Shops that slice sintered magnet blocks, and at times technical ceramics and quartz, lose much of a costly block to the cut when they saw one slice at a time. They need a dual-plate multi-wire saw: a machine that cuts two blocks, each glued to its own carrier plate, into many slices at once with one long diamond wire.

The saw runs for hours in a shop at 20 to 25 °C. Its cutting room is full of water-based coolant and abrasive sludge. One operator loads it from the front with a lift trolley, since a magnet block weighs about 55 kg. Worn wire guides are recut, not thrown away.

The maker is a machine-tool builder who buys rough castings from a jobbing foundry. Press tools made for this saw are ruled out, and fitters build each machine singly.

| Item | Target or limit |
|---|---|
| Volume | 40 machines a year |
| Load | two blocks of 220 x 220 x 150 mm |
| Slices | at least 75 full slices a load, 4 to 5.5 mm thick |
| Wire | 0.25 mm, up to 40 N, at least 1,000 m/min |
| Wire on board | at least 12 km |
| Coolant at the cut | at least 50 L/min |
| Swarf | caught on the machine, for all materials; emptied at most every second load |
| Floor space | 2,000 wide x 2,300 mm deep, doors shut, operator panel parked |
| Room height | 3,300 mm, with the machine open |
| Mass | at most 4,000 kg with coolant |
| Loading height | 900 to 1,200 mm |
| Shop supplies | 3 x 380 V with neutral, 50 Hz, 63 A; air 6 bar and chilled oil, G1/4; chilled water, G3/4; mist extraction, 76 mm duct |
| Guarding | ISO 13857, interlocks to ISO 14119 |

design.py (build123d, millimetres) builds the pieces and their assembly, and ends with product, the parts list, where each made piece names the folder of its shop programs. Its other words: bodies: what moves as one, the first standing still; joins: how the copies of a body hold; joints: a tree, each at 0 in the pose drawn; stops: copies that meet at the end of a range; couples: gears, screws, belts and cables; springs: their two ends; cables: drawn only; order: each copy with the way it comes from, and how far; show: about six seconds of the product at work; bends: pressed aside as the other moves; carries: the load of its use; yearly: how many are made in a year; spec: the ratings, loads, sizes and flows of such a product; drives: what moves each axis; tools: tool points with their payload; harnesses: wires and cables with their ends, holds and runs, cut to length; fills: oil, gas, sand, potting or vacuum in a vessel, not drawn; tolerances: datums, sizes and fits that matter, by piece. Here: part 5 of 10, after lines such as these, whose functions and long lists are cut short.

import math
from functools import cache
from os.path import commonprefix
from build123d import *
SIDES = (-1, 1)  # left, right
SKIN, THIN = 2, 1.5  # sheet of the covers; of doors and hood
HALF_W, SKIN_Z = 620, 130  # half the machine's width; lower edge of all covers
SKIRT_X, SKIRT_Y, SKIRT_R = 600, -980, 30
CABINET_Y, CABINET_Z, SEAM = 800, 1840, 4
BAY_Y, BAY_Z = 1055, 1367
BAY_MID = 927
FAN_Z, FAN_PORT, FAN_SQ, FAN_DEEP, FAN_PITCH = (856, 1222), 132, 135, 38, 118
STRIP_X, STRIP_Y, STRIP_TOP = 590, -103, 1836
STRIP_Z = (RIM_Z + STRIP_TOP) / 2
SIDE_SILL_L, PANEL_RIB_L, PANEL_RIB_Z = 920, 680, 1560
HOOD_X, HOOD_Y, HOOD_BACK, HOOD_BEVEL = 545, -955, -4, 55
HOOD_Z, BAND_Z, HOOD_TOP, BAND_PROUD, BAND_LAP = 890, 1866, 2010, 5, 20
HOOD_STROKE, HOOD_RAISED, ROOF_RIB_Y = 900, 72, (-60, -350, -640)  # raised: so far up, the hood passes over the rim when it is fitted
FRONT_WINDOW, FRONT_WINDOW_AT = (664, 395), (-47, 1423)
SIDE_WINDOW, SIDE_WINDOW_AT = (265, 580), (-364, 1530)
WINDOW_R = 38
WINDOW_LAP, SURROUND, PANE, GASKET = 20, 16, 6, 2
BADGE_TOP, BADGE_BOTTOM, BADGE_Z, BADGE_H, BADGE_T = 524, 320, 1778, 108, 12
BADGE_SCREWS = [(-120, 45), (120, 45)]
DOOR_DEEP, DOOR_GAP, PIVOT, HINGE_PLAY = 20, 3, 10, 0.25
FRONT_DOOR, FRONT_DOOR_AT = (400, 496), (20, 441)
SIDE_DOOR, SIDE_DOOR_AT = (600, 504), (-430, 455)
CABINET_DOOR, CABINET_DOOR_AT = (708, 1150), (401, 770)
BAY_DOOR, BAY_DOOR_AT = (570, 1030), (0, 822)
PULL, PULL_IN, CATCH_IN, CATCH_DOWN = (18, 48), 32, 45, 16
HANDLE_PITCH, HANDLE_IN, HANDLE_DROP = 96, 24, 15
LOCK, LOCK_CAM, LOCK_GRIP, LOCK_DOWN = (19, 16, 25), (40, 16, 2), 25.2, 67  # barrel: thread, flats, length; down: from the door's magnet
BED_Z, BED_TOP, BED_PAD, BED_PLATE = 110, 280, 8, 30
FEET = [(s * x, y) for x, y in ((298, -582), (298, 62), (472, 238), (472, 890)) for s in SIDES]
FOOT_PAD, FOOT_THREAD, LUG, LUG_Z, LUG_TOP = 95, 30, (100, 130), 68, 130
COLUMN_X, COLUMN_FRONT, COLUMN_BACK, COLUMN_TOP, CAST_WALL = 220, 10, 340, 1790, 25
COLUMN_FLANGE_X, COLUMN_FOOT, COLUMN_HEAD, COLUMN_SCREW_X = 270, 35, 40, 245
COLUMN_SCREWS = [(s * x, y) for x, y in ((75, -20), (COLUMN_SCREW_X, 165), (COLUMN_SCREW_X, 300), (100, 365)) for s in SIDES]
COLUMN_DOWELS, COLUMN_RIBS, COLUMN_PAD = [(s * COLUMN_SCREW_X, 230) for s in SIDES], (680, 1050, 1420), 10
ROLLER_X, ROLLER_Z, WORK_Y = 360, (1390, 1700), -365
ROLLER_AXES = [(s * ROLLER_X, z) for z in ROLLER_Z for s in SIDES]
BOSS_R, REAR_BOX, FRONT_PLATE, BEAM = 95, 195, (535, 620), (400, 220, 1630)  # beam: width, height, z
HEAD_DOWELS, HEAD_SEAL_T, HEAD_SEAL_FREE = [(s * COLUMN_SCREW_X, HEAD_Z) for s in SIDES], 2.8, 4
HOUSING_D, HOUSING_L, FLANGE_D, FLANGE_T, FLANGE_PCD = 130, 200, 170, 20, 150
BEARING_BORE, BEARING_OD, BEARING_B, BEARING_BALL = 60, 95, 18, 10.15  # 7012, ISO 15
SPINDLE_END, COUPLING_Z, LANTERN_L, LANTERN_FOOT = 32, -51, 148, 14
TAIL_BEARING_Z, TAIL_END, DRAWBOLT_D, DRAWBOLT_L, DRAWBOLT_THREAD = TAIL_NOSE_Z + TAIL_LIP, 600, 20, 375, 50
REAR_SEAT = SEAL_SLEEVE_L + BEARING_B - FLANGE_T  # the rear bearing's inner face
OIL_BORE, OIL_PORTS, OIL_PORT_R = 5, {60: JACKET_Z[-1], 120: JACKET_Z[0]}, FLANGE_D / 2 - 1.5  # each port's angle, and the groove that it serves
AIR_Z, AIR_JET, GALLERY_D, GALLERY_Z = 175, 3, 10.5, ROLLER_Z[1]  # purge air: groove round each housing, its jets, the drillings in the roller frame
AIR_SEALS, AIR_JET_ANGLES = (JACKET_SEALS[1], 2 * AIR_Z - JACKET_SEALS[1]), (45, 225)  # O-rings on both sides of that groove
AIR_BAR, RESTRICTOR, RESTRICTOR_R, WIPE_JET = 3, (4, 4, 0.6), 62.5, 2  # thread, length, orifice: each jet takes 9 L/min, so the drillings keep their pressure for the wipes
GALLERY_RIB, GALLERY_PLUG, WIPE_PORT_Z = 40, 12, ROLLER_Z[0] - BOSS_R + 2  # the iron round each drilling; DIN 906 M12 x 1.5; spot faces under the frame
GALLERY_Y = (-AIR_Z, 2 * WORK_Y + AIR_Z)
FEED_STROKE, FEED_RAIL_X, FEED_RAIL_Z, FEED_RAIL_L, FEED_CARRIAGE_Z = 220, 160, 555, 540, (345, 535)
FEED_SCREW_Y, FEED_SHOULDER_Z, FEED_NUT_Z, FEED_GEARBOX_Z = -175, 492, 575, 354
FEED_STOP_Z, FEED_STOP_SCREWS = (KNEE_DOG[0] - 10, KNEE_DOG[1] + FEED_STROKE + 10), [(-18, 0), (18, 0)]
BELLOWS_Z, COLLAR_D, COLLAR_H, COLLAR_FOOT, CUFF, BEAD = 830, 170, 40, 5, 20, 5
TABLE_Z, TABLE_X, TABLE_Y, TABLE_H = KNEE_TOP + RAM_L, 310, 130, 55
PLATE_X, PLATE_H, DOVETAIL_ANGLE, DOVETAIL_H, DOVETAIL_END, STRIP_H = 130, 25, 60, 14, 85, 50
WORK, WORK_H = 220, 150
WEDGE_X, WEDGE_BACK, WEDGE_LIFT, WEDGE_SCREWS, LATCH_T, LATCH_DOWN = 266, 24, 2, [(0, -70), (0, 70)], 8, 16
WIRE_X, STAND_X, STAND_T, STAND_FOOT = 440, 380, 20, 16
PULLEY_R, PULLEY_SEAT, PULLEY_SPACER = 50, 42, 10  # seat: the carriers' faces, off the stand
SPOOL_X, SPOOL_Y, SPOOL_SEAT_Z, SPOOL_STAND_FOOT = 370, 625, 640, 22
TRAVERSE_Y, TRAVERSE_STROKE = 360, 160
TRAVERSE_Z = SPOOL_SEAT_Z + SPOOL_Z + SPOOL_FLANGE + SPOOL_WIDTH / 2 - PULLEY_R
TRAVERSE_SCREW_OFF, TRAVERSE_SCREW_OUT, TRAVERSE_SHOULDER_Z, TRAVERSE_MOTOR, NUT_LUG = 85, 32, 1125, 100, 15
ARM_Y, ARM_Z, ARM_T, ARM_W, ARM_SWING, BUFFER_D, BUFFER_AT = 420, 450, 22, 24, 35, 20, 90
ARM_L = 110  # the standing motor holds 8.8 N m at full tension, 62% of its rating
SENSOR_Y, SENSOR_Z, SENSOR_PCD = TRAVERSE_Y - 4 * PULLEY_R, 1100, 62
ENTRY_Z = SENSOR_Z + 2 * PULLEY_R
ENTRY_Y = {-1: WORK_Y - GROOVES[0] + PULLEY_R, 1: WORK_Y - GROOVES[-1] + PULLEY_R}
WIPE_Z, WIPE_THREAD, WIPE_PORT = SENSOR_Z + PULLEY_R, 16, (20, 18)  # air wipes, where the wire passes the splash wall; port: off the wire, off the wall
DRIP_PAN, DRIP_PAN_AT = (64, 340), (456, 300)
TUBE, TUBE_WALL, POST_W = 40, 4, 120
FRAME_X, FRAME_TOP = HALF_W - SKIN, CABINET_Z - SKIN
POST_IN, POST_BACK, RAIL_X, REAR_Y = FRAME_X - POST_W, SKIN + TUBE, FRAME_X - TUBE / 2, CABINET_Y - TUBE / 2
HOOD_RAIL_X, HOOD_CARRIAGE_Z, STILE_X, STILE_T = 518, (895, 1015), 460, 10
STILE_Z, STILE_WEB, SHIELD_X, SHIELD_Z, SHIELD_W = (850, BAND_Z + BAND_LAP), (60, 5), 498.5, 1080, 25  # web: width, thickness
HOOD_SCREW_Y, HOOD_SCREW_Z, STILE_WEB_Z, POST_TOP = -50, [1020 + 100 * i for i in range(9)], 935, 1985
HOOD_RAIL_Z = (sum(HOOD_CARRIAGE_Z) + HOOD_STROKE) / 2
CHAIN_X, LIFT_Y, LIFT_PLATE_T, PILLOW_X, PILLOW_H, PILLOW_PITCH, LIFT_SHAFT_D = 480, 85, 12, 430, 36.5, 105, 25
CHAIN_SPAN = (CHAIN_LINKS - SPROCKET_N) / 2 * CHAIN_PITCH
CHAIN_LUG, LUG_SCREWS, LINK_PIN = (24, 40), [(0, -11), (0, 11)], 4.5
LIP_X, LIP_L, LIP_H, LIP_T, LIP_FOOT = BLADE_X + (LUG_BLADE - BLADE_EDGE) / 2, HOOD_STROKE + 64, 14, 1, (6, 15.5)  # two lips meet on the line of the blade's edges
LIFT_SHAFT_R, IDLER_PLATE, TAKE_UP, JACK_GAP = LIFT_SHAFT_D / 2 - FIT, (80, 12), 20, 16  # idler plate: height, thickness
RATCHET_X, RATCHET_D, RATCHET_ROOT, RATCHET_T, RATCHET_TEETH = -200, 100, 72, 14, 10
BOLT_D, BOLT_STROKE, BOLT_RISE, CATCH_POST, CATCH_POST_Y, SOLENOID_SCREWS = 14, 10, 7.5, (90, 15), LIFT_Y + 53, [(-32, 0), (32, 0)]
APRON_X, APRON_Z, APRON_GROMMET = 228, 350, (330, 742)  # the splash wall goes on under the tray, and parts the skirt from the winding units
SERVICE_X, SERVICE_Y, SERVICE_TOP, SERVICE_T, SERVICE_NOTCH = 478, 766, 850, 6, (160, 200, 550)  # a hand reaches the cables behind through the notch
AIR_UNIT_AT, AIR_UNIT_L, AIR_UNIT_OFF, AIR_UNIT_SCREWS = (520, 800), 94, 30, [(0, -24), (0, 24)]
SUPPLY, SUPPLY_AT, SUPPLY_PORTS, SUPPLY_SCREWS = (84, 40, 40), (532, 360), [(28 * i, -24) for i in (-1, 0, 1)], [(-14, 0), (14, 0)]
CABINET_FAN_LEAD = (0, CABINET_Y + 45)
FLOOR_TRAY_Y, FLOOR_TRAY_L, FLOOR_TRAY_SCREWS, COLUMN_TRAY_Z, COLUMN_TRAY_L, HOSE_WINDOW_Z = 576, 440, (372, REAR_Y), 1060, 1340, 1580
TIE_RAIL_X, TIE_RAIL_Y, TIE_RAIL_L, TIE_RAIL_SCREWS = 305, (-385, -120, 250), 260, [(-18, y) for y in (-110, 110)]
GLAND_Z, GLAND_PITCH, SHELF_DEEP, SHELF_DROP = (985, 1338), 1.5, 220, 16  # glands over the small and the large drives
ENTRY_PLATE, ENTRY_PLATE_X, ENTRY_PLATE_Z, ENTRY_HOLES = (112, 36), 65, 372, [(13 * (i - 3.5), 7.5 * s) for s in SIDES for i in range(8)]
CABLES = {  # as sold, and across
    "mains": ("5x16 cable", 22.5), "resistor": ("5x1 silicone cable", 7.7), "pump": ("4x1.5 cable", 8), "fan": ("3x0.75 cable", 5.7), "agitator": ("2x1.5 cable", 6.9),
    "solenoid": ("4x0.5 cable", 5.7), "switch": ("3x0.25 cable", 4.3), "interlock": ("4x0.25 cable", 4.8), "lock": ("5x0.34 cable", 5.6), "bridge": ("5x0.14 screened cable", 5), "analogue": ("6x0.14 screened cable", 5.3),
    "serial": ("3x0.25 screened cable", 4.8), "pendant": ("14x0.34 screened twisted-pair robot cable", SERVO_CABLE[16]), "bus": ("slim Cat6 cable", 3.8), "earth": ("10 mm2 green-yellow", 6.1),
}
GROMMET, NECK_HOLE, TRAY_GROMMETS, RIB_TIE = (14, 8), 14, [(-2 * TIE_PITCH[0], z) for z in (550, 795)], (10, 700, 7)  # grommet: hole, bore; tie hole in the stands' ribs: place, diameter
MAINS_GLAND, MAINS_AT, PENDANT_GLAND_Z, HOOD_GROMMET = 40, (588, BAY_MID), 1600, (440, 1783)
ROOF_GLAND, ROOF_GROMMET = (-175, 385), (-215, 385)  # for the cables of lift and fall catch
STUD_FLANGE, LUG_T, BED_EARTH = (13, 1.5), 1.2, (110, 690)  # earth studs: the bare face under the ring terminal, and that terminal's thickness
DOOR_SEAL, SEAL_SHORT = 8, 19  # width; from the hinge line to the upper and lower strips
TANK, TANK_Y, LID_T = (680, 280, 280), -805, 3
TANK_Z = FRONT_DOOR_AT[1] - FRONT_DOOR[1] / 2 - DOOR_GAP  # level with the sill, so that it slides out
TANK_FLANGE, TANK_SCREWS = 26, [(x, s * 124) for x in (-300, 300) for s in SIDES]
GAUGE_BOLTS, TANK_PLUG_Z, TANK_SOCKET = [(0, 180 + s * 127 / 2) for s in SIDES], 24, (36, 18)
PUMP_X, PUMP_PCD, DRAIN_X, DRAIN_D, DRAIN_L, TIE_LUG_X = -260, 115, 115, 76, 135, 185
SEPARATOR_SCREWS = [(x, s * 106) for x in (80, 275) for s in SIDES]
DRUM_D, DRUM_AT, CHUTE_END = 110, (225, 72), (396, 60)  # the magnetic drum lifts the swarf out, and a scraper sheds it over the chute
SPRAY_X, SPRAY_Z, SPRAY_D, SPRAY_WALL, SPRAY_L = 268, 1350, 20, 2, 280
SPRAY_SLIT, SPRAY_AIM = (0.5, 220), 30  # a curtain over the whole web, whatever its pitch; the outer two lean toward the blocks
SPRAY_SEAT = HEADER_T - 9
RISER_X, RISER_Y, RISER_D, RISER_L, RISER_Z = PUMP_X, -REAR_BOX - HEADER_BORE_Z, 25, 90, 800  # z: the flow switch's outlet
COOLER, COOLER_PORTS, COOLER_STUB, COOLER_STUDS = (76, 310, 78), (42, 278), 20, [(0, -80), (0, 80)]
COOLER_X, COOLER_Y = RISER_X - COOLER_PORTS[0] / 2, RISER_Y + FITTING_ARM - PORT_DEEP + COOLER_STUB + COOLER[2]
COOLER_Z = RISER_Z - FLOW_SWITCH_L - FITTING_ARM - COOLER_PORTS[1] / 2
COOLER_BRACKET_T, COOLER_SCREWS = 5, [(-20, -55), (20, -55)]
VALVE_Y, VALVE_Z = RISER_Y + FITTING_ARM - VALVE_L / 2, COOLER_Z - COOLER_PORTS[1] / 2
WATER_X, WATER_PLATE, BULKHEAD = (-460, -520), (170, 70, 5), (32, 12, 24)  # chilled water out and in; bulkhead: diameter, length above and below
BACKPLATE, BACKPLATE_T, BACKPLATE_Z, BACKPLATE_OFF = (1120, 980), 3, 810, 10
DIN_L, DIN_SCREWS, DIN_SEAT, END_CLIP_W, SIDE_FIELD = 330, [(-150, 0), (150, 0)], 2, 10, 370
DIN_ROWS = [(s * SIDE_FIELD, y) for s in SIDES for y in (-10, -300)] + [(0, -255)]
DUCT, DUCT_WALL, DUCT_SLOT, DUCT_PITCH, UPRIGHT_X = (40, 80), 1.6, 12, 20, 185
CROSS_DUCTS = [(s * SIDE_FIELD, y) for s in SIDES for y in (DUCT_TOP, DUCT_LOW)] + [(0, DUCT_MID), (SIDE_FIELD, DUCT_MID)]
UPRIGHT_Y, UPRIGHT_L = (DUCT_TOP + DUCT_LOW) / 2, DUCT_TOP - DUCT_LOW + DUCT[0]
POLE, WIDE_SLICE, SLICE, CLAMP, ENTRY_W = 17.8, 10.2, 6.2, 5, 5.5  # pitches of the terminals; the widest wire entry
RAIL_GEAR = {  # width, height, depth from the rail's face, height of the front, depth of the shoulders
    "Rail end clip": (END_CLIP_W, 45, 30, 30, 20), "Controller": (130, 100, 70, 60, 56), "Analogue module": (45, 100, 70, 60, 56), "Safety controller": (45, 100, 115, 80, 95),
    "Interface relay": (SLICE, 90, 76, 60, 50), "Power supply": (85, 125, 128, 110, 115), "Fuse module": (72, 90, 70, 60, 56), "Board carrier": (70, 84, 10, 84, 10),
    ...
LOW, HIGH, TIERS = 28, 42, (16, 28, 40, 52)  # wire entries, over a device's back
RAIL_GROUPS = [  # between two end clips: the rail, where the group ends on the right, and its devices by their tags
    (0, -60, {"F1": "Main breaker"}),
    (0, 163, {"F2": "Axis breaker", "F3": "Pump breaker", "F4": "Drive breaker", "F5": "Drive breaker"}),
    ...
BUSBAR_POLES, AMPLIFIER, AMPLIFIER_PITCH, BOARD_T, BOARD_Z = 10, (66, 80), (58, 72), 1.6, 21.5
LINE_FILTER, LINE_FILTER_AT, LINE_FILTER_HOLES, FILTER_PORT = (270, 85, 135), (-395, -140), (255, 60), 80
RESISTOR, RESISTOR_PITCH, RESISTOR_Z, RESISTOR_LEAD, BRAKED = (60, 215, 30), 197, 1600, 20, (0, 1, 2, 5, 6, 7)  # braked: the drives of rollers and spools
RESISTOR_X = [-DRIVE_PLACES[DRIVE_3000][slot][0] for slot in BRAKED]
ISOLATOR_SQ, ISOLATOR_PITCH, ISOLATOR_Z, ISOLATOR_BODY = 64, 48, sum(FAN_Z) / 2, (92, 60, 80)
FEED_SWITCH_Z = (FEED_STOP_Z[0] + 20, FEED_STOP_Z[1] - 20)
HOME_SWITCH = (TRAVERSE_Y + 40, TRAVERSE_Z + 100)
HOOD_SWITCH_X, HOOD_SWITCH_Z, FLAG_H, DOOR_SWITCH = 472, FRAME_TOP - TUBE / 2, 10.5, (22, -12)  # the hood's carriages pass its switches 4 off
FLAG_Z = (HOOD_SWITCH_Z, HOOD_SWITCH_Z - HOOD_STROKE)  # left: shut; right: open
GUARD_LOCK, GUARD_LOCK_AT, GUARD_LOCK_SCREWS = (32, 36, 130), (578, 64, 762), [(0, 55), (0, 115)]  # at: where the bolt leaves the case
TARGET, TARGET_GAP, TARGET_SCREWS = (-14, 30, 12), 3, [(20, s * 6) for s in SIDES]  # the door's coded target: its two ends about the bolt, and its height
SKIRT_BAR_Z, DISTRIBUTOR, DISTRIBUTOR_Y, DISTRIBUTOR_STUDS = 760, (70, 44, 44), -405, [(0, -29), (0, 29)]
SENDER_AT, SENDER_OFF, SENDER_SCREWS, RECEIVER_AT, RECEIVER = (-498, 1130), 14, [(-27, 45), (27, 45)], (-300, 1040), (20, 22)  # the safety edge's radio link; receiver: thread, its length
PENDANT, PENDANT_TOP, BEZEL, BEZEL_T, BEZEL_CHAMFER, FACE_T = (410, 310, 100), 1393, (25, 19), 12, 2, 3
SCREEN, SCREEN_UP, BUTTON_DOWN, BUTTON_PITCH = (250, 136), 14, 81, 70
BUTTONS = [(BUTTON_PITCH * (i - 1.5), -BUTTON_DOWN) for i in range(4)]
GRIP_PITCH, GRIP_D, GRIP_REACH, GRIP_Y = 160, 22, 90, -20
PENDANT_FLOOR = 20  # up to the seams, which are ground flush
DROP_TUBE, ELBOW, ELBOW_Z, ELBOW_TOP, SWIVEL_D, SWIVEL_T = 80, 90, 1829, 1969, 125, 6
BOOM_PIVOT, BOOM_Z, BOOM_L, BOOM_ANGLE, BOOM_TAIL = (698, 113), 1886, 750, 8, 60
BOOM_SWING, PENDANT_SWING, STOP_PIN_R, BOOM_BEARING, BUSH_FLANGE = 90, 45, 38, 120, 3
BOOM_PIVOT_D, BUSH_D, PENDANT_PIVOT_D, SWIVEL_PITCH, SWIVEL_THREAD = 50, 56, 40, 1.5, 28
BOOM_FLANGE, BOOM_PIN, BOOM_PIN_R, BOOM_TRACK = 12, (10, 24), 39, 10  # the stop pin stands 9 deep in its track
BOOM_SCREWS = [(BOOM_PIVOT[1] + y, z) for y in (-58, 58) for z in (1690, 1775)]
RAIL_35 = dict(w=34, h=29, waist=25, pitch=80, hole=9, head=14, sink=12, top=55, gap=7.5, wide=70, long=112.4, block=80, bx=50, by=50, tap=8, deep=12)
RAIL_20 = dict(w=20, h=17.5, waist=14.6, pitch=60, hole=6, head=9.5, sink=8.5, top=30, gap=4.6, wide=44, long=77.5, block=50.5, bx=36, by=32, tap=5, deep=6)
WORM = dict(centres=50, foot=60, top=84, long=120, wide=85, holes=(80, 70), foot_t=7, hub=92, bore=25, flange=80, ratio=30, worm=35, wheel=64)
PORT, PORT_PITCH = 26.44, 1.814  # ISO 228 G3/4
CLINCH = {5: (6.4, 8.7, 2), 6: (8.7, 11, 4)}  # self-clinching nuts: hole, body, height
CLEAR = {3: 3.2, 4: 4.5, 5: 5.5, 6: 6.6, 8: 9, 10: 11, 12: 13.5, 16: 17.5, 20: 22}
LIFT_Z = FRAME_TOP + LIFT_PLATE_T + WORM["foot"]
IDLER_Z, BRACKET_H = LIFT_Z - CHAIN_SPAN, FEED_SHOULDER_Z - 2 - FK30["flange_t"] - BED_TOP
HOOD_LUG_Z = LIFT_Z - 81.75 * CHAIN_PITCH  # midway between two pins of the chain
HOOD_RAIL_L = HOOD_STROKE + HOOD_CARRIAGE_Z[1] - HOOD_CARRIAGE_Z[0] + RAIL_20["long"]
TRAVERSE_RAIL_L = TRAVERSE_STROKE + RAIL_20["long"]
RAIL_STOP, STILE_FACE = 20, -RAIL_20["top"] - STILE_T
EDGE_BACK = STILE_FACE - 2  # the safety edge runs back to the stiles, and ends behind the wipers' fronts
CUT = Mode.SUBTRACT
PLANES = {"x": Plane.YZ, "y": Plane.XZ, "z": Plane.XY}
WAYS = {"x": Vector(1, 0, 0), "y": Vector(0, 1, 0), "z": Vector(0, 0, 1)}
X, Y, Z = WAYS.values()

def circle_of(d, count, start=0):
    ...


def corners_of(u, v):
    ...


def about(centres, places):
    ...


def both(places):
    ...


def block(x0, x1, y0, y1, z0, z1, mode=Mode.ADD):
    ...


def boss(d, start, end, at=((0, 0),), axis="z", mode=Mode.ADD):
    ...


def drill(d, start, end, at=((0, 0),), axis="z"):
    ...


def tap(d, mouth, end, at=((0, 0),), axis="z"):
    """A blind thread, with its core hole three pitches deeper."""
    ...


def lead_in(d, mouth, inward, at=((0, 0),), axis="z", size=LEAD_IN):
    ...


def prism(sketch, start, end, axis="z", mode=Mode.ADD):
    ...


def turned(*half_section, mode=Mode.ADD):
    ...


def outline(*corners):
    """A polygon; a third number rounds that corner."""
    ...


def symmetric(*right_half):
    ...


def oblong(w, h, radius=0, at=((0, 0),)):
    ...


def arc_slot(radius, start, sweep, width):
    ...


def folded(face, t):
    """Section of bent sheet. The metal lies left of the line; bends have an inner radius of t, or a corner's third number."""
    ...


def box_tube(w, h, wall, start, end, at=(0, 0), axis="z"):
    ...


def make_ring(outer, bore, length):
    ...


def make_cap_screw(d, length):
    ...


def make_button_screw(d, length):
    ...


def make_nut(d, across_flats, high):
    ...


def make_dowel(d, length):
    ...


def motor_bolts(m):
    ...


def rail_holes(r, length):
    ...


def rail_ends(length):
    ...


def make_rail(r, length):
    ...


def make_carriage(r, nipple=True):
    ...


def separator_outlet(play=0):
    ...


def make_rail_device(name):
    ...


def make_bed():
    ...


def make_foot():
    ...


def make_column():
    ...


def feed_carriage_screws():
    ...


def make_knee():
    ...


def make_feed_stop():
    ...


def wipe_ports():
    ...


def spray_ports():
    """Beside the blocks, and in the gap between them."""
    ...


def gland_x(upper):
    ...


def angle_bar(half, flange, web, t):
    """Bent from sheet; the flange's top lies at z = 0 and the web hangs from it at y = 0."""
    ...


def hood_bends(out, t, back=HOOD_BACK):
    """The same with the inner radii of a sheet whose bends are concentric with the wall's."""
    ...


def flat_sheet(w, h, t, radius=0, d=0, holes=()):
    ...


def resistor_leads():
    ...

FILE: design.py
# ======== Hood

def make_hood_shell():
    with BuildPart() as shell:
        prism(folded(hood_bends(0, THIN), THIN), HOOD_Z, BAND_Z + BAND_LAP)
        prism(oblong(*FRONT_WINDOW, WINDOW_R, [FRONT_WINDOW_AT]), HOOD_Y, HOOD_Y + THIN, "y", CUT)
        prism(oblong(*SIDE_WINDOW, WINDOW_R, [SIDE_WINDOW_AT]), -HOOD_X, HOOD_X, "x", CUT)
        drill(CLEAR[5], HOOD_Y, HOOD_Y + THIN, about([(0, BADGE_Z)], BADGE_SCREWS), "y")
        drill(CLEAR[6], -HOOD_X, HOOD_X, hood_screws(), "x")
    return shell.part


def hood_screws():
    return [(HOOD_SCREW_Y, z) for z in HOOD_SCREW_Z]


def hood_strip(out, t, high):
    with BuildPart() as strip:
        prism(folded(hood_bends(out, t, HOOD_BACK if out > 0 else EDGE_BACK), t), 0, high)
    return strip.part


def make_hood_band():
    return hood_strip(BAND_PROUD, SKIN, HOOD_TOP - BAND_Z)


def make_band_spacer():
    return hood_strip(BAND_PROUD - SKIN, BAND_PROUD - SKIN, BAND_LAP)


def make_hood_stiffener():  # inside the lower edge
    return hood_strip(-THIN, 3, 40)


def make_hood_roof():
    with BuildPart() as roof:
        prism(outline(*hood_bends(BAND_PROUD - SKIN, 0)), -THIN, 0)
    return roof.part


def make_hood_rib():
    return angle_bar(HOOD_X, 20, 40, THIN)


def stile_screws():
    return about([(HOOD_RAIL_X, z) for z in HOOD_CARRIAGE_Z], corners_of(RAIL_20["by"], RAIL_20["bx"]))


def lug_screws():
    return about([(CHAIN_X, HOOD_LUG_Z)], LUG_SCREWS)


def make_hood_stile():
    edge, (foot, top) = HOOD_X - THIN, STILE_Z
    with BuildPart() as stile:
        prism(outline((STILE_X, foot), (edge, foot), (edge, top), (STILE_X, top)), -STILE_T / 2, STILE_T / 2, "y")
        drill(CLEAR[5], -STILE_T, STILE_T, stile_screws(), "y")
        drill(CLEAR[8], -STILE_T, STILE_T, lug_screws(), "y")
        drill(5, -STILE_T, STILE_T, [(HOOD_SWITCH_X, z) for z in FLAG_Z], "y")
        drill(4, -STILE_T, STILE_T, [(-x, z) for x, z in about([SENDER_AT], SENDER_SCREWS)], "y")
    return stile.part


def make_stile_web():  # with the stile it makes an angle, which reaches down between the carriages and to which the hood's wall is screwed
    w, t = STILE_WEB
    with BuildPart() as web:
        block(-t / 2, t / 2, STILE_FACE - w, STILE_FACE, STILE_WEB_Z, STILE_Z[1])
        drill(6, -t, t, hood_screws(), "x")
    return web.part


def make_rail_shield():  # shuts the rail's room toward the rollers
    with BuildPart() as shield:
        block(-SKIN / 2, SKIN / 2, -RAIL_20["top"], SHIELD_W - RAIL_20["top"], SHIELD_Z, STILE_Z[1])
    return shield.part


def make_hood_flag():  # the switch's target
    with BuildPart() as flag:
        boss(24, 0, FLAG_H)
        drill(CLEAR[5], 0, FLAG_H)
        drill(10, 3.5, FLAG_H)
    return flag.part


def make_name_plate():
    with BuildPart() as plate:
        prism(outline(*symmetric((BADGE_BOTTOM / 2, 0, 3), (BADGE_TOP / 2, BADGE_H, 2))), 0, BADGE_T)
        block(-BADGE_TOP, BADGE_TOP, BAND_Z - BADGE_Z - 0.5, BADGE_H, 0, BAND_PROUD + 0.2, CUT)  # rebate over the band
        tap(5, 0, 8, BADGE_SCREWS)
    return plate.part


def window_screws(size):
    w, h = (side + 2 * WINDOW_LAP + SURROUND + 2 for side in size)
    across, up = (4, 2) if w > h else (2, 4)
    return [(w * ((i + 0.5) / across - 0.5), s * h / 2) for s in SIDES for i in range(across)] + [(s * w / 2, h * ((i + 0.5) / up - 0.5)) for s in SIDES for i in range(up)]


def window_line(size, out):
    return oblong(size[0] + 2 * out, size[1] + 2 * out, WINDOW_R + out)


def window_layer(size, t, outer, inner=None, hole=0):
    with BuildPart() as layer:
        prism(window_line(size, outer), 0, t)
        if inner is not None:
            prism(window_line(size, inner), 0, t, mode=CUT)
        if hole:
            drill(hole, 0, t, window_screws(size))
    return layer.part


def make_front_pane(size=FRONT_WINDOW):
    return window_layer(size, PANE, WINDOW_LAP)


def make_side_pane():
    return make_front_pane(SIDE_WINDOW)


def make_front_gasket(size=FRONT_WINDOW):
    return window_layer(size, GASKET, WINDOW_LAP, 0)


def make_side_gasket():
    return make_front_gasket(SIDE_WINDOW)


def make_front_surround(size=FRONT_WINDOW):  # leaves the pane 2 to grow
    return window_layer(size, GASKET + PANE, WINDOW_LAP + SURROUND, WINDOW_LAP + 2, 5)


def make_side_surround():
    return make_front_surround(SIDE_WINDOW)


def make_front_window_frame(size=FRONT_WINDOW):
    return window_layer(size, SKIN, WINDOW_LAP + SURROUND, 6, CLEAR[5])


def make_side_window_frame():
    return make_front_window_frame(SIDE_WINDOW)


# ======== Coolant tank

def make_tank_trough():
    half = TANK[0] / 2
    with BuildPart() as trough:
        prism(folded(symmetric((-half, TANK[2]), (-half, 0)), SKIN), -TANK[1] / 2, TANK[1] / 2, "y")
        drill(10.5, half - SKIN, half, GAUGE_BOLTS, "x")
        drill(22, half - SKIN, half, [(0, TANK_PLUG_Z)], "x")
    return trough.part


def make_tank_end():
    half, face = TANK[0] / 2 - SKIN, -TANK[1] / 2
    with BuildPart() as end:
        prism(folded([(face + TANK_FLANGE, TANK[2]), (face, TANK[2]), (face, SKIN)], SKIN), -half, half, "x")
        fillet(end.edges().filter_by(Axis.Y).group_by(Axis.Z)[0], SKIN)
        drill(CLINCH[5][0], TANK[2] - SKIN, TANK[2], TANK_SCREWS)
    return end.part


def make_tank_socket():
    outer, length = TANK_SOCKET
    with BuildPart() as socket:
        boss(outer, 0, length)
        chamfer(socket.edges().filter_by(GeomType.CIRCLE), 1)
        drill(PORT, 0, length)  # ISO 228 G3/4
    return socket.part


def make_tank_lid():
    with BuildPart() as lid:
        prism(oblong(*TANK[:2], 5), 0, LID_T)
        drill(CLEAR[5], 0, LID_T, TANK_SCREWS + circle_of(45, 4, 45))
        drill(100, 0, LID_T, [(PUMP_X, 0)])
        prism(separator_outlet(2), 0, LID_T, mode=CUT)
        drill(5, 0, LID_T, SEPARATOR_SCREWS)
        drill(6, 0, LID_T, about([(PUMP_X, 0)], circle_of(PUMP_PCD, 4, 45)))
        drill(26, 0, LID_T)
    return lid.part


def make_cooler_bracket():
    up_to, t = COOLER_Z - BED_TOP, COOLER_BRACKET_T
    with BuildPart() as bracket:
        prism(folded([(-80, 0), (t, 0), (t, up_to + 110)], t), -40, 40, "x")
        drill(CLEAR[10], 0, t, COOLER_SCREWS)
        drill(CLEAR[8], 0, t, about([(0, up_to)], COOLER_STUDS), "y")
    return bracket.part


def make_agitator_shaft():
    with BuildPart() as shaft:
        turned((0, -230), (7, -230), (7, -35), (12, -30), (12, 0), (6, 0), (6, -22), (0, -22))
        drill(6, 0, 12, [(0, -10)], "x")
        block(-12, 12, -LID_T / 2, LID_T / 2, -230, -200, CUT)  # slit for the paddle
    return shaft.part


def make_agitator_paddle():
    return flat_sheet(140, 40, LID_T, 8)


# ======== Pendant

def boom_track():
    return arc_slot(BOOM_PIN_R, 90 + BOOM_ANGLE, BOOM_SWING, BOOM_PIN[0] + 0.2)


def make_boom_bracket():
    wall, top = HALF_W - BOOM_PIVOT[0], BOOM_Z - BOOM_FLANGE - BUSH_FLANGE
    with BuildPart() as bracket:
        prism(outline((wall, -47), (47, -47, 46), (47, 47, 46), (wall, 47)), -BOOM_BEARING, 0)
        prism(oblong(140, 160, 8, [(0, -127)]), wall, wall + 16, "x")
        fillet([edge for edge in bracket.edges().filter_by(Axis.X) if abs(edge.center().Z + 47) + abs(abs(edge.center().Y) - 47) < 0.1], 11)
        drill(BUSH_D, -BOOM_BEARING, 0)
        lead_in(BUSH_D, 0, -1)
        lead_in(BUSH_D, -BOOM_BEARING, 1)
        prism(boom_track(), -BOOM_TRACK, 0, mode=CUT)
        drill(CLEAR[10], wall, wall + 16, about([(-BOOM_PIVOT[1], -top)], BOOM_SCREWS), "x")
    return bracket.part


def make_flanged_bush():
    with BuildPart() as bush:
        boss(BUSH_D + 0.05, -30, 0)  # r7
        boss(66, 0, BUSH_FLANGE)
        drill(BOOM_PIVOT_D + 0.05, -30, BUSH_FLANGE)
    return bush.part


def swivel(d, length, t, stop_d, stop_r):
    with BuildPart() as pin:  # hollow, with rounded mouths for the cable
        turned((d / 2 - 6, -length, 3), (d / 2 - 1, -length), (d / 2, 1 - length), (d / 2, 0), (SWIVEL_D / 2, 0), (SWIVEL_D / 2, t), (d / 2 - 6, t, 3))
        drill(stop_d, 0, t, [(0, stop_r)])
    return pin.part


def make_boom_pivot():
    return swivel(BOOM_PIVOT_D, BOOM_BEARING + 30, BOOM_FLANGE, BOOM_PIN[0], BOOM_PIN_R)


def make_pendant_swivel():
    return swivel(PENDANT_PIVOT_D, 26, SWIVEL_T, 6, STOP_PIN_R)


def make_boom():
    with BuildPart() as boom:
        box_tube(DROP_TUBE, DROP_TUBE, 3, ELBOW / 2 - BOOM_L, BOOM_TAIL, (0, DROP_TUBE / 2), "y")
        drill(38, 0, 3)
    return boom.part


def make_boom_cap():
    return flat_sheet(DROP_TUBE, DROP_TUBE, 3, 4.5)


def make_elbow():
    with BuildPart() as elbow:
        box_tube(ELBOW, ELBOW, 5, 0, ELBOW_TOP - 3 - ELBOW_Z)
        drill(50, 0, ELBOW, [(0, BOOM_Z + DROP_TUBE / 2 - ELBOW_Z)], "y")
    return elbow.part


def make_elbow_cap():
    return flat_sheet(ELBOW, ELBOW, 3, 7.5)


def make_drop_tube():
    with BuildPart() as tube:
        box_tube(DROP_TUBE, DROP_TUBE, 3, 0, ELBOW_Z + 50 - PENDANT_TOP - SWIVEL_T)
    return tube.part


def pendant_screws():
    return corners_of(PENDANT[0] - 24, PENDANT[1] - 20)


def pendant_wrap(edge, ends):
    w, _, deep = PENDANT
    side = math.copysign(w / 2, edge - ends)
    prism(folded(symmetric((side, ends), (side, edge)), SKIN), BEZEL_T + FACE_T - deep / 2, deep / 2 - SKIN, "y")


def make_pendant_floor():
    with BuildPart() as floor:
        pendant_wrap(-PENDANT[1], PENDANT_FLOOR - PENDANT[1])
    return floor.part


def make_pendant_case():
    w, h, _ = PENDANT
    with BuildPart() as case:
        pendant_wrap(0, PENDANT_FLOOR - h)
        drill(PENDANT_PIVOT_D + 0.2, -SKIN, 0)
        prism(arc_slot(STOP_PIN_R, 90 + BOOM_ANGLE - PENDANT_SWING, 2 * PENDANT_SWING, 6.2), -SKIN, 0, mode=CUT)
        drill(CLEAR[8], w / 2 - SKIN, w / 2, [(GRIP_Y, s * GRIP_PITCH / 2 - h / 2) for s in SIDES], "x")
    return case.part


def make_pendant_bezel():
    with BuildPart() as bezel:
        prism(oblong(*PENDANT[:2], 2 * SKIN), 0, BEZEL_T)
        chamfer(bezel.edges().group_by(Axis.Z)[-1], BEZEL_CHAMFER)
        prism(oblong(PENDANT[0] - 2 * BEZEL[0], PENDANT[1] - 2 * BEZEL[1], 3), 0, BEZEL_T, mode=CUT)
        tap(5, 0, 8.5, pendant_screws())
    return bezel.part


def make_pendant_face():
    with BuildPart() as face:
        prism(oblong(*PENDANT[:2], 2 * SKIN), -FACE_T, 0)
        prism(oblong(*SCREEN, 0, [(0, SCREEN_UP)]), -FACE_T, 0, mode=CUT)
        drill(22.3, -FACE_T, 0, BUTTONS)  # IEC 60947-5-1
        drill(CLEAR[5], -FACE_T, 0, pendant_screws())
    return face.part


def make_pendant_back():
    return flat_sheet(*PENDANT[:2], SKIN, 2 * SKIN, CLEAR[5], pendant_screws())


def make_friction_washer():
    return make_ring(62, 40.2, 2)


# ======== Places

FLIP = Rot(180, 0, 0)


def seat(origin, x, z):
    return Plane(origin, x_dir=x, z_dir=z).location


def heads(places, level, axis="z", sign=1):
    """Screws that bear on the plane at this level of the axis, their heads toward its sign."""
    return [seat(WAYS[axis] * level + PLANES[axis].from_local_coords((u, v, 0)), PLANES[axis].x_dir, WAYS[axis] * sign) for u, v in places]


def on(seats, *places):
    return [a * b for a in seats for b in places]


def up(z):
    return Pos(0, 0, z)


def handed(s):
    return Rot(0, 90 - 90 * s, 0)


def carriages(rails, turned_round, *along):
    """One rail's carriages are turned round, so that all grease nipples can be reached."""
    return [rail * Pos(x, 0) * Rot(0, 0, 180 * (s == turned_round)) for s, rail in zip(SIDES, rails) for x in along]


def on_stand(s, y, z):
    return seat((s * STAND_X, y, z), Y, X * s)


def motor_screws(motors, m):
    return on(motors, *heads(motor_bolts(m), -m["flange"], sign=-1))


def supports(shoulders, f):
    """Fitted with the flange toward the screw's thread."""
    return on(shoulders, up(-f["inner"]) * FLIP)


def rail_screws(rails, r, length):
    return on(rails, *heads([(x, 0) for x in rail_holes(r, length)], r["h"] - r["sink"]))


def hinge_line(middle, toward, out, size, leaves=1):
    reach = size[0] / 2 if leaves == 1 else size[0] + DOOR_GAP / 2
    return seat(Vector(middle) - toward * (reach - PIVOT) - out * PIVOT, toward, out), size


def side_by_side(row, right, devices):
    """Tag, name and seat of each device and of the clips at both ends."""
    gear = [(None, "Rail end clip"), *devices.items(), (None, "Rail end clip")]
    widths = [RAIL_GEAR[name][0] for tag, name in gear]
    return [(tag, name, DIN_RAILS[row] * Pos(right - sum(widths[i:]) + widths[i] / 2, 0, DIN_SEAT)) for i, (tag, name) in enumerate(gear)]


def bar_seat(origin, off_wall, cable_side):
    return seat(origin, off_wall.cross(cable_side), cable_side)


def way(place, local):
    return (place * Pos(local)).position - place.position


FEED_RAILS = [seat((s * FEED_RAIL_X, 0, FEED_RAIL_Z), Z, -Y) for s in SIDES]
FEED_STOPS = heads([(0, z) for z in FEED_STOP_Z], 0, "y", -1)
FEED_AXIS = seat((0, FEED_SCREW_Y, 0), Y, Z)
FEED_SHOULDER = FEED_AXIS * up(FEED_SHOULDER_Z)
HATCH = Pos(0, FEED_SCREW_Y, BELLOWS_Z)
TABLE = Pos(0, WORK_Y, TABLE_Z)
WORK_PLATES = [TABLE * Pos(s * PLATE_X, 0, TABLE_H) for s in SIDES]
LATCHES = on([TABLE], *heads(both([(PLATE_X, TABLE_H - LATCH_DOWN)]), -WORK / 2, "y", -1))
WEDGES = [TABLE * seat((s * WEDGE_X, 0, TABLE_H), X * s, Z) for s in SIDES]

ROLLERS = heads(ROLLER_AXES, 0, "y", -1)
SPOOLS = [seat((s * SPOOL_X, SPOOL_Y, SPOOL_SEAT_Z), Y * -s, Z) for s in SIDES]
CARTRIDGES = ROLLERS + SPOOLS
DRIVE_HOUSINGS = ROLLERS[:2] + on(ROLLERS[2:], Rot(0, 0, 180))  # the oil ports lie between the rollers
OIL_WAYS = on(DRIVE_HOUSINGS, *[Rot(0, 0, angle) for angle in OIL_PORTS])
RESTRICTORS = [place for z in GALLERY_Y for place in on(ROLLERS, *[Rot(0, 0, angle) * seat((RESTRICTOR_R, 0, -z), Y, X) for angle in AIR_JET_ANGLES])]
OIL_ELBOWS = on(OIL_WAYS, seat((OIL_PORT_R, 0, -FLANGE_T / 2), -Z, X))
SUPPLY_BLOCK, AIR_UNIT = (Pos(x, SERVICE_Y, z) for x, z in (SUPPLY_AT, AIR_UNIT_AT))
AIR_WIPES = [seat((s * WIRE_X, 0, WIPE_Z), X * -s, -Y) for s in SIDES]
HOSE_FITTINGS = (on([SUPPLY_BLOCK], *heads(SUPPLY_PORTS, SUPPLY[2] / 2)) + heads([(0, GALLERY_Z)], 0, "y")
                 + heads(wipe_ports(), WIPE_PORT_Z, sign=-1) + on(AIR_WIPES, seat((WIPE_PORT[0], 0, WIPE_PORT[1]), Y, X)))
SUPPLY_MOUTHS = [place.position for place in on([SUPPLY_BLOCK], *heads(SUPPLY_PORTS, -SUPPLY[2] / 2))]
AIR_ELBOWS = [AIR_UNIT * seat((s * AIR_UNIT_L / 2, -AIR_UNIT_OFF, 0), -Z, X * s) for s in SIDES]
FLOOR_TRAY, COLUMN_TRAY = seat((0, FLOOR_TRAY_Y, BED_TOP + TUBE), Y, Z), seat((0, COLUMN_BACK + COLUMN_PAD, COLUMN_TRAY_Z), Z, Y)
SPINDLE_MOTORS = on(CARTRIDGES, up(-FLANGE_T - LANTERN_L))
SPINDLE_BEARINGS = on(CARTRIDGES, up(HOUSING_L - BEARING_B), up(REAR_SEAT) * FLIP) + on(ROLLERS, up(TAIL_BEARING_Z + BEARING_B) * FLIP, up(TAIL_BEARING_Z + BEARING_B))
SPINDLE_NUTS = on(CARTRIDGES, up(-FLANGE_T) * FLIP) + on(ROLLERS, up(TAIL_BEARING_Z + 2 * BEARING_B))
HEADER = seat((0, -REAR_BOX, SPRAY_Z), X, -Y)
SPRAY_PIPES = [HEADER * Pos(x, y, SPRAY_SEAT) * Rot(0, 0, -SPRAY_AIM * x / SPRAY_X) for x, y in spray_ports()]
RISER = Pos(RISER_X, RISER_Y)

STANDS = [Pos(s * (STAND_X - STAND_T / 2), 0, 0) for s in SIDES]
ARM_PIVOTS = [on_stand(s, ARM_Y, ARM_Z) for s in SIDES]
TENSION_MOTORS = on(ARM_PIVOTS, up(-STAND_T))
ARMS = on(ARM_PIVOTS, up(PULLEY_SEAT - ARM_T))
SENSORS = [on_stand(s, SENSOR_Y, SENSOR_Z) for s in SIDES]
TRAVERSE_RAILS = [seat((s * STAND_X, TRAVERSE_Y, TRAVERSE_Z), Z, X * s) for s in SIDES]
SLIDES = [on_stand(s, TRAVERSE_Y, TRAVERSE_Z) * up(RAIL_20["top"]) for s in SIDES]
TRAVERSE_HEADS = [seat((s * (STAND_X + TRAVERSE_SCREW_OUT), TRAVERSE_Y + TRAVERSE_SCREW_OFF, TRAVERSE_SHOULDER_Z), X * s, -Z) for s in SIDES]
TRAVERSE_NUTS = on(TRAVERSE_HEADS, up(TRAVERSE_SHOULDER_Z - TRAVERSE_Z + NUT_LUG))
TRAVERSE_MOTORS = on(TRAVERSE_HEADS, up(-TRAVERSE_MOTOR))
ENTRY_CLAMPS = [seat((s * (STAND_X + PULLEY_SEAT), ENTRY_Y[s], ENTRY_Z), Z, X * s) for s in SIDES]
PULLEY_SEATS = on(SLIDES, up(PULLEY_SEAT - RAIL_20["top"])) + on(ARMS, Pos(-ARM_L, 0, ARM_T)) + on(SENSORS, up(PULLEY_SEAT)) + ENTRY_CLAMPS
PULLEYS = on(PULLEY_SEATS, up(PULLEY_SPACER + 8))
PULLEY_BEARINGS = on(PULLEYS, up(-8), up(0))
DRIP_PANS = heads(both([DRIP_PAN_AT]), BED_TOP - BED_PAD, sign=-1)

HOOD_RAILS = [seat((s * HOOD_RAIL_X, 0, HOOD_RAIL_Z), Z, -Y) for s in SIDES]
RAIL_STOPS = on(TRAVERSE_RAILS, *[Pos(x, 0) for x in rail_ends(TRAVERSE_RAIL_L)]) + on(HOOD_RAILS, *[Pos(x, 0) for x in rail_ends(HOOD_RAIL_L)])
SLOT_SEALS = heads(both([(LIP_X, HOOD_LUG_Z + HOOD_STROKE / 2)]), 0, "y", -1)
SLOT_LIPS = on(SLOT_SEALS, Pos(), Rot(0, 0, 180))
LIFT_AXIS = seat((0, LIFT_Y, LIFT_Z), -Y, -X)
GEARBOXES = [FEED_AXIS * up(FEED_GEARBOX_Z), LIFT_AXIS]
GEAR_MOTORS = on(GEARBOXES, seat((-WORM["flange"], WORM["centres"], 0), Y, X))
PILLOW_BLOCKS = [LIFT_AXIS * up(-s * PILLOW_X) * handed(s) for s in SIDES]
CHAINS = [seat((s * CHAIN_X, LIFT_Y, LIFT_Z), -Z, X * -s) for s in SIDES]
IDLERS = on(CHAINS, Pos(CHAIN_SPAN, 0) * Rot(0, 0, 180))
TAKE_UPS = [seat((s * POST_IN, LIFT_Y, IDLER_Z), X * s, Z) for s in SIDES]
JACKS = on(TAKE_UPS, Pos(IDLER_PLATE[1] / 2, 0, -IDLER_PLATE[0] / 2) * FLIP)
RATCHET = seat((RATCHET_X, LIFT_Y, LIFT_Z), Y, X)
FALL_CATCH = Pos(RATCHET_X, CATCH_POST_Y + CATCH_POST[1], LIFT_Z + BOLT_RISE)
SOLENOID = FALL_CATCH * seat((0, 0, 0), X, Y)
MOTOR_CASES = {  # each is turned so that its socket has room
    name: [place * Rot(0, 0, angle) for place, angle in zip(places, angles)] for name, places, angles in (
        ("Spindle motor", SPINDLE_MOTORS, (90, -90, 90, -90, 180, 180)), ("Tension motor", TENSION_MOTORS, (180, 0)), ("Traverse motor", TRAVERSE_MOTORS, (90, 90)), ("Brake motor", GEAR_MOTORS, (90, 0)))}
TIE_RAILS = [Pos(TIE_RAIL_X, y, BED_TOP - BED_PAD) for y in TIE_RAIL_Y]
TRAY_SCREWS = [FLOOR_TRAY * Pos(y - FLOOR_TRAY_Y, 0, SKIN) for y in FLOOR_TRAY_SCREWS] + [COLUMN_TRAY * Pos(z - COLUMN_TRAY_Z, 0, SKIN) for z in COLUMN_RIBS] + on(TIE_RAILS, *heads(TIE_RAIL_SCREWS, SKIN))
SHELVES = [seat((0, CABINET_Y - SHELF_DEEP / 2, z - SHELF_DROP - SKIN), -Y, Z) for z in GLAND_Z]
GLANDS = [heads([(x, z) for x in gland_x(upper)], CABINET_Y, "y", -1) for upper, z in enumerate(GLAND_Z)]
CABLE_ENTRIES = heads(both([(ENTRY_PLATE_X, ENTRY_PLATE_Z)]), CABINET_Y, "y", -1)
MAINS_ENTRY, PENDANT_ENTRY = Pos(*MAINS_AT, BED_TOP) * FLIP, seat((HALF_W, BOOM_PIVOT[1], PENDANT_GLAND_Z), Y, X)
ROOF_ENTRY = Pos(*ROOF_GLAND, CABINET_Z)
GROMMETS = (heads(TRAY_GROMMETS, COLUMN_BACK + COLUMN_PAD, "y") + heads(both([HOOD_GROMMET]), SKIN, "y", -1) + heads(resistor_leads(), BAY_Z - SKIN / 2) + heads([ROOF_GROMMET], FRAME_TOP)
            + heads(both([APRON_GROMMET]), SKIN, "y", -1) + heads([CABINET_FAN_LEAD], BAY_Z - SKIN / 2))

LACING_BARS = {  # left and right in the cabinet, then the one in the bay, then those on the posts and in the skirt
    "Panel rib": [bar_seat((s * FRAME_X, CABINET_Y / 2, PANEL_RIB_Z), X * -s, Z) for s in SIDES],
    "Lacing bar": [bar_seat((s * (PILLOW_X - 30), 395, FRAME_TOP - 33), X * s, -Z) for s in SIDES] + [bar_seat((-215, 990, BAY_Z - SKIN / 2), -Z, Y), bar_seat((0, SKIRT_Y + SKIN, SKIRT_BAR_Z), Y, -Z)],
    "Long lacing bar": [bar_seat((s * 548, CABINET_Y, 1070), -Y, X * -s) for s in SIDES],
    "Short lacing bar": [bar_seat((s * 330, CABINET_Y, 350), -Y, Z) for s in SIDES] + [bar_seat((FRAME_X, BAY_MID - CABLES["mains"][1] / 2, 480), -X, Y)]
    + [bar_seat((s * 565, POST_BACK, z), Y, X * -s) for z in (1460, 1130) for s in SIDES]
    + [bar_seat((s * (SKIRT_X - SKIN), y, SKIRT_BAR_Z), X * -s, -Z) for s, y in ((-1, -700), (1, -700), (1, -170))],
    "Fan lacing bar": [bar_seat((-FRAME_X, 835, 920), X, Y)],
    "Tie lug": [bar_seat((TIE_LUG_X, TANK_Y + TANK[1] / 2 - 6, TANK_Z + TANK[2] + LID_T), Z, Y)],
}
FRONT_PANE = seat((FRONT_WINDOW_AT[0], HOOD_Y + THIN, FRONT_WINDOW_AT[1]), X, Y)
SIDE_PANES = [seat((s * (HOOD_X - THIN), *SIDE_WINDOW_AT), Y, X * -s) for s in SIDES]
WINDOW_SCREWS = on([FRONT_PANE], *heads(window_screws(FRONT_WINDOW), 0)) + on(SIDE_PANES, *heads(window_screws(SIDE_WINDOW), 0))
FLAGS = heads([(s * HOOD_SWITCH_X, z) for s, z in zip(SIDES, FLAG_Z)], -RAIL_20["top"], "y")
BADGE = seat((0, HOOD_Y, BADGE_Z), X, -Y)
STRIPS = [Pos(s * STRIP_X, 0, STRIP_Z) * handed(s) for s in SIDES]

DOORS = ([hinge_line((FRONT_DOOR_AT[0], SKIRT_Y, FRONT_DOOR_AT[1]), X * -s, -Y, FRONT_DOOR, 2) for s in SIDES]
         + [hinge_line((s * SKIRT_X, *SIDE_DOOR_AT), -Y, X * s, SIDE_DOOR) for s in SIDES]
         + [hinge_line((s * HALF_W, *CABINET_DOOR_AT), -Y, X * s, CABINET_DOOR) for s in SIDES]
         + [hinge_line((BAY_DOOR_AT[0], BAY_Y, BAY_DOOR_AT[1]), X * -s, Y, BAY_DOOR, 2) for s in SIDES])
LEAVES = [place for place, size in DOORS]
HINGES = [place * seat((0, s * (h / 2 + HINGE_PLAY), 0), X * s, Y * -s) for place, (w, h) in DOORS for s in SIDES]
CATCHES = [place * Pos(w - PIVOT - CATCH_IN, 0, PIVOT - THIN - DOOR_DEEP) * Rot(0, 0, 0 if way(place, Y).Z > 0 else 180) * Pos(0, h / 2 - CATCH_DOWN) for place, (w, h) in DOORS]
PULLED = (1, 2, 3, 6, 7)  # the doors that have a flush pull
SWITCHED = (0, 1, 2, 3, 6, 7)  # those with an interlock switch; the cabinet's two have guard locks
GUARD_LOCKS = [Pos(s * GUARD_LOCK_AT[0], *GUARD_LOCK_AT[1:]) for s in SIDES]
TARGETS = [place * seat((0, 0, -TARGET_GAP), X * s, Z) for place, s in zip(GUARD_LOCKS, SIDES)]
LOCKS = on(CATCHES[6:], Pos(0, -LOCK_DOWN, THIN + DOOR_DEEP))
PULLS = [DOORS[i][0] * Pos(DOORS[i][1][0] - PIVOT - PULL_IN, 0, PIVOT) for i in PULLED]
HANDLES = [place * Pos(CABINET_DOOR[0] - PIVOT - HANDLE_IN, s * HANDLE_DROP, PIVOT) for place, s in zip(LEAVES[4:6], SIDES)]

FANS = [seat((s * FRAME_X, BAY_MID, z), Y, X * -s) for s in SIDES for z in FAN_Z]
BACKPLATE_AT = seat((0, CABINET_Y + SKIN + BACKPLATE_OFF, BACKPLATE_Z), -X, Y)
DIN_RAILS = on([BACKPLATE_AT], *heads(DIN_ROWS, BACKPLATE_T))
RAIL_DEVICES = [device for group in RAIL_GROUPS for device in side_by_side(*group)]
RAIL_SEATS = {tag: place for tag, name, place in RAIL_DEVICES if tag}
BUSBAR = RAIL_SEATS["F2"] * Pos((BUSBAR_POLES - 1) / 2 * POLE, -RAIL_GEAR["Axis breaker"][1] / 2, HIGH)
BOARD = RAIL_SEATS["A4"] * up(BOARD_Z)
DUCTS = on([BACKPLATE_AT], *heads(CROSS_DUCTS, BACKPLATE_T))
UPRIGHTS = on(on([BACKPLATE_AT], *heads(both([(UPRIGHT_X, UPRIGHT_Y)]), BACKPLATE_T)), Rot(0, 0, 90))
EARTH_STUDS = [*heads(both([(596, 420)]), BAY_Y - SKIN, "y", -1), *heads(both([(510, 560)]), BAY_Y - THIN, "y", -1),  # beside the bay's doors, and on them
               seat((FRAME_X, 845, 380), Y, -X), Pos(160, REAR_Y, BED_TOP + TUBE)]  # the bay's shell; the frame
EARTH_SCREW = Pos(*BED_EARTH, BED_TOP - BED_PAD)
SEAL_L = BAY_DOOR[0] - PIVOT - SEAL_SHORT
SHORT_SEALS = on(LEAVES[6:], *[Pos(SEAL_SHORT + SEAL_L / 2, s * (BAY_DOOR[1] + DOOR_GAP) / 2, PIVOT - DOOR_SEAL) for s in SIDES])
LONG_SEALS = [LEAVES[k] * Pos(x - PIVOT, 0, PIVOT - DOOR_SEAL) * Rot(0, 0, 90) for k, x in ((6, -DOOR_GAP / 2), (7, -DOOR_GAP / 2), (7, BAY_DOOR[0] + DOOR_GAP / 2))]
LINE_FILTER_SEAT = BACKPLATE_AT * Pos(*LINE_FILTER_AT, BACKPLATE_T)
RESISTORS = heads([(x, RESISTOR_Z) for x in RESISTOR_X], CABINET_Y + SKIN + BACKPLATE_OFF, "y")
MAIN_SWITCH = seat((HALF_W, BAY_MID, ISOLATOR_Z), Y, X)
LIMIT_SWITCHES = heads([(0, z) for z in FEED_SWITCH_Z], 0, "y", -1) + [on_stand(s, *HOME_SWITCH) * Rot(0, 0, 90) for s in SIDES]
INTERLOCKS = on([CATCHES[k] for k in SWITCHED], Pos(*DOOR_SWITCH) * Rot(0, 0, 90)) + [seat((s * HOOD_SWITCH_X, 0, HOOD_SWITCH_Z), X * s, -Y) for s in SIDES]
DISTRIBUTOR_AT = seat((SKIRT_X - SKIN, DISTRIBUTOR_Y, SKIRT_BAR_Z), Y, -X)
EDGE_SENDER, EDGE_RECEIVER = Pos(SENDER_AT[0], STILE_FACE - SENDER_OFF, SENDER_AT[1]), heads([RECEIVER_AT], RECEIVER[1], "y", -1)[0]
COOLER_AT = seat((COOLER_X, COOLER_Y, COOLER_Z), X, -Y)
WATER_ELBOWS = [Pos(COOLER_X + x, RISER_Y, COOLER_Z + z) * Rot(0, -90, 0) for x, z in corners_of(*COOLER_PORTS)[:2]]
WATER_PLATE_AT = Pos(0, RISER_Y, TANK_Z - TUBE)
WATER_PORTS = on([WATER_PLATE_AT], *heads([(x, 0) for x in WATER_X], WATER_PLATE[2]))
COOLER_OUTLET = Pos(RISER_X, RISER_Y, COOLER_Z + COOLER_PORTS[1] / 2)
VALVE = Pos(RISER_X, VALVE_Y, VALVE_Z)
TANK_AT = Pos(0, TANK_Y, TANK_Z)
TANK_SIDE = TANK_AT * seat((TANK[0] / 2, 0, 0), Y, X)
LID = TANK_AT * up(TANK[2] + LID_T)
PUMP, AGITATOR_MOTOR, AGITATOR = LID * Pos(PUMP_X, 0), LID * Rot(0, 0, 90), LID * up(-5)
DRUM = LID * heads([DRUM_AT], 0, "y")[0]
BOOM = Pos(*BOOM_PIVOT, BOOM_Z) * Rot(0, 0, BOOM_ANGLE)
BOOM_BRACKET = Pos(*BOOM_PIVOT, BOOM_Z - BOOM_FLANGE - BUSH_FLANGE)
DROP = BOOM * Pos(0, -BOOM_L, -BOOM_Z)
SWIVELS = [BOOM * up(-BOOM_FLANGE), DROP * up(PENDANT_TOP)]
CASE = SWIVELS[1] * Rot(0, 0, -BOOM_ANGLE)
FACE = CASE * seat((0, BEZEL_T - PENDANT[2] / 2, -PENDANT[1] / 2), X, -Y)
TOUCH = FACE * Pos(0, SCREEN_UP, -FACE_T)
GRIP = CASE * seat((PENDANT[0] / 2, GRIP_Y, -PENDANT[1] / 2), Y, X)

if __name__ == "__main__":
    def at(places, piece):
        return [place * piece for place in places]

    def on_rails(kind):
        return at([place for tag, name, place in RAIL_DEVICES if name == kind], make_rail_device(kind))

    cap, button = make_cap_screw, make_button_screw
    assembly = Compound(children=[
        Pos() * make_bed(),  # Bed-1
        *at(heads(FEET, 0), make_foot()),  # Foot
        *at(heads(FEET, LUG_TOP), make_nut(FOOT_THREAD, 46, 25.6)),  # Foot nut
        Pos() * make_column(),  # Column-1
        *at(heads(COLUMN_SCREWS, BED_TOP + COLUMN_FOOT), cap(16, 65)),  # Column screw
        *at(heads(COLUMN_DOWELS, BED_TOP - 25) + heads(HEAD_DOWELS, -20, "y"), make_dowel(12, 60)),  # Column dowel

        *at(FEED_RAILS, make_rail(RAIL_35, FEED_RAIL_L)),  # Feed rail
        *at(rail_screws(FEED_RAILS, RAIL_35, FEED_RAIL_L), cap(8, 35)),  # Cap screw M8x35
        *at(carriages(FEED_RAILS, 1, *[z - FEED_RAIL_Z for z in FEED_CARRIAGE_Z]), make_carriage(RAIL_35)),  # Feed carriage
        Pos() * make_knee(),  # Knee-1
        *at(heads(feed_carriage_screws(), -RAIL_35["top"] - CAST_WALL, "y", -1), cap(8, 35)),  # Cap screw M8x35
        *at(FEED_STOPS, make_feed_stop()),  # Feed stop
        *at(on(FEED_STOPS, *heads(FEED_STOP_SCREWS, 35)), cap(8, 50)),  # Cap screw M8x50
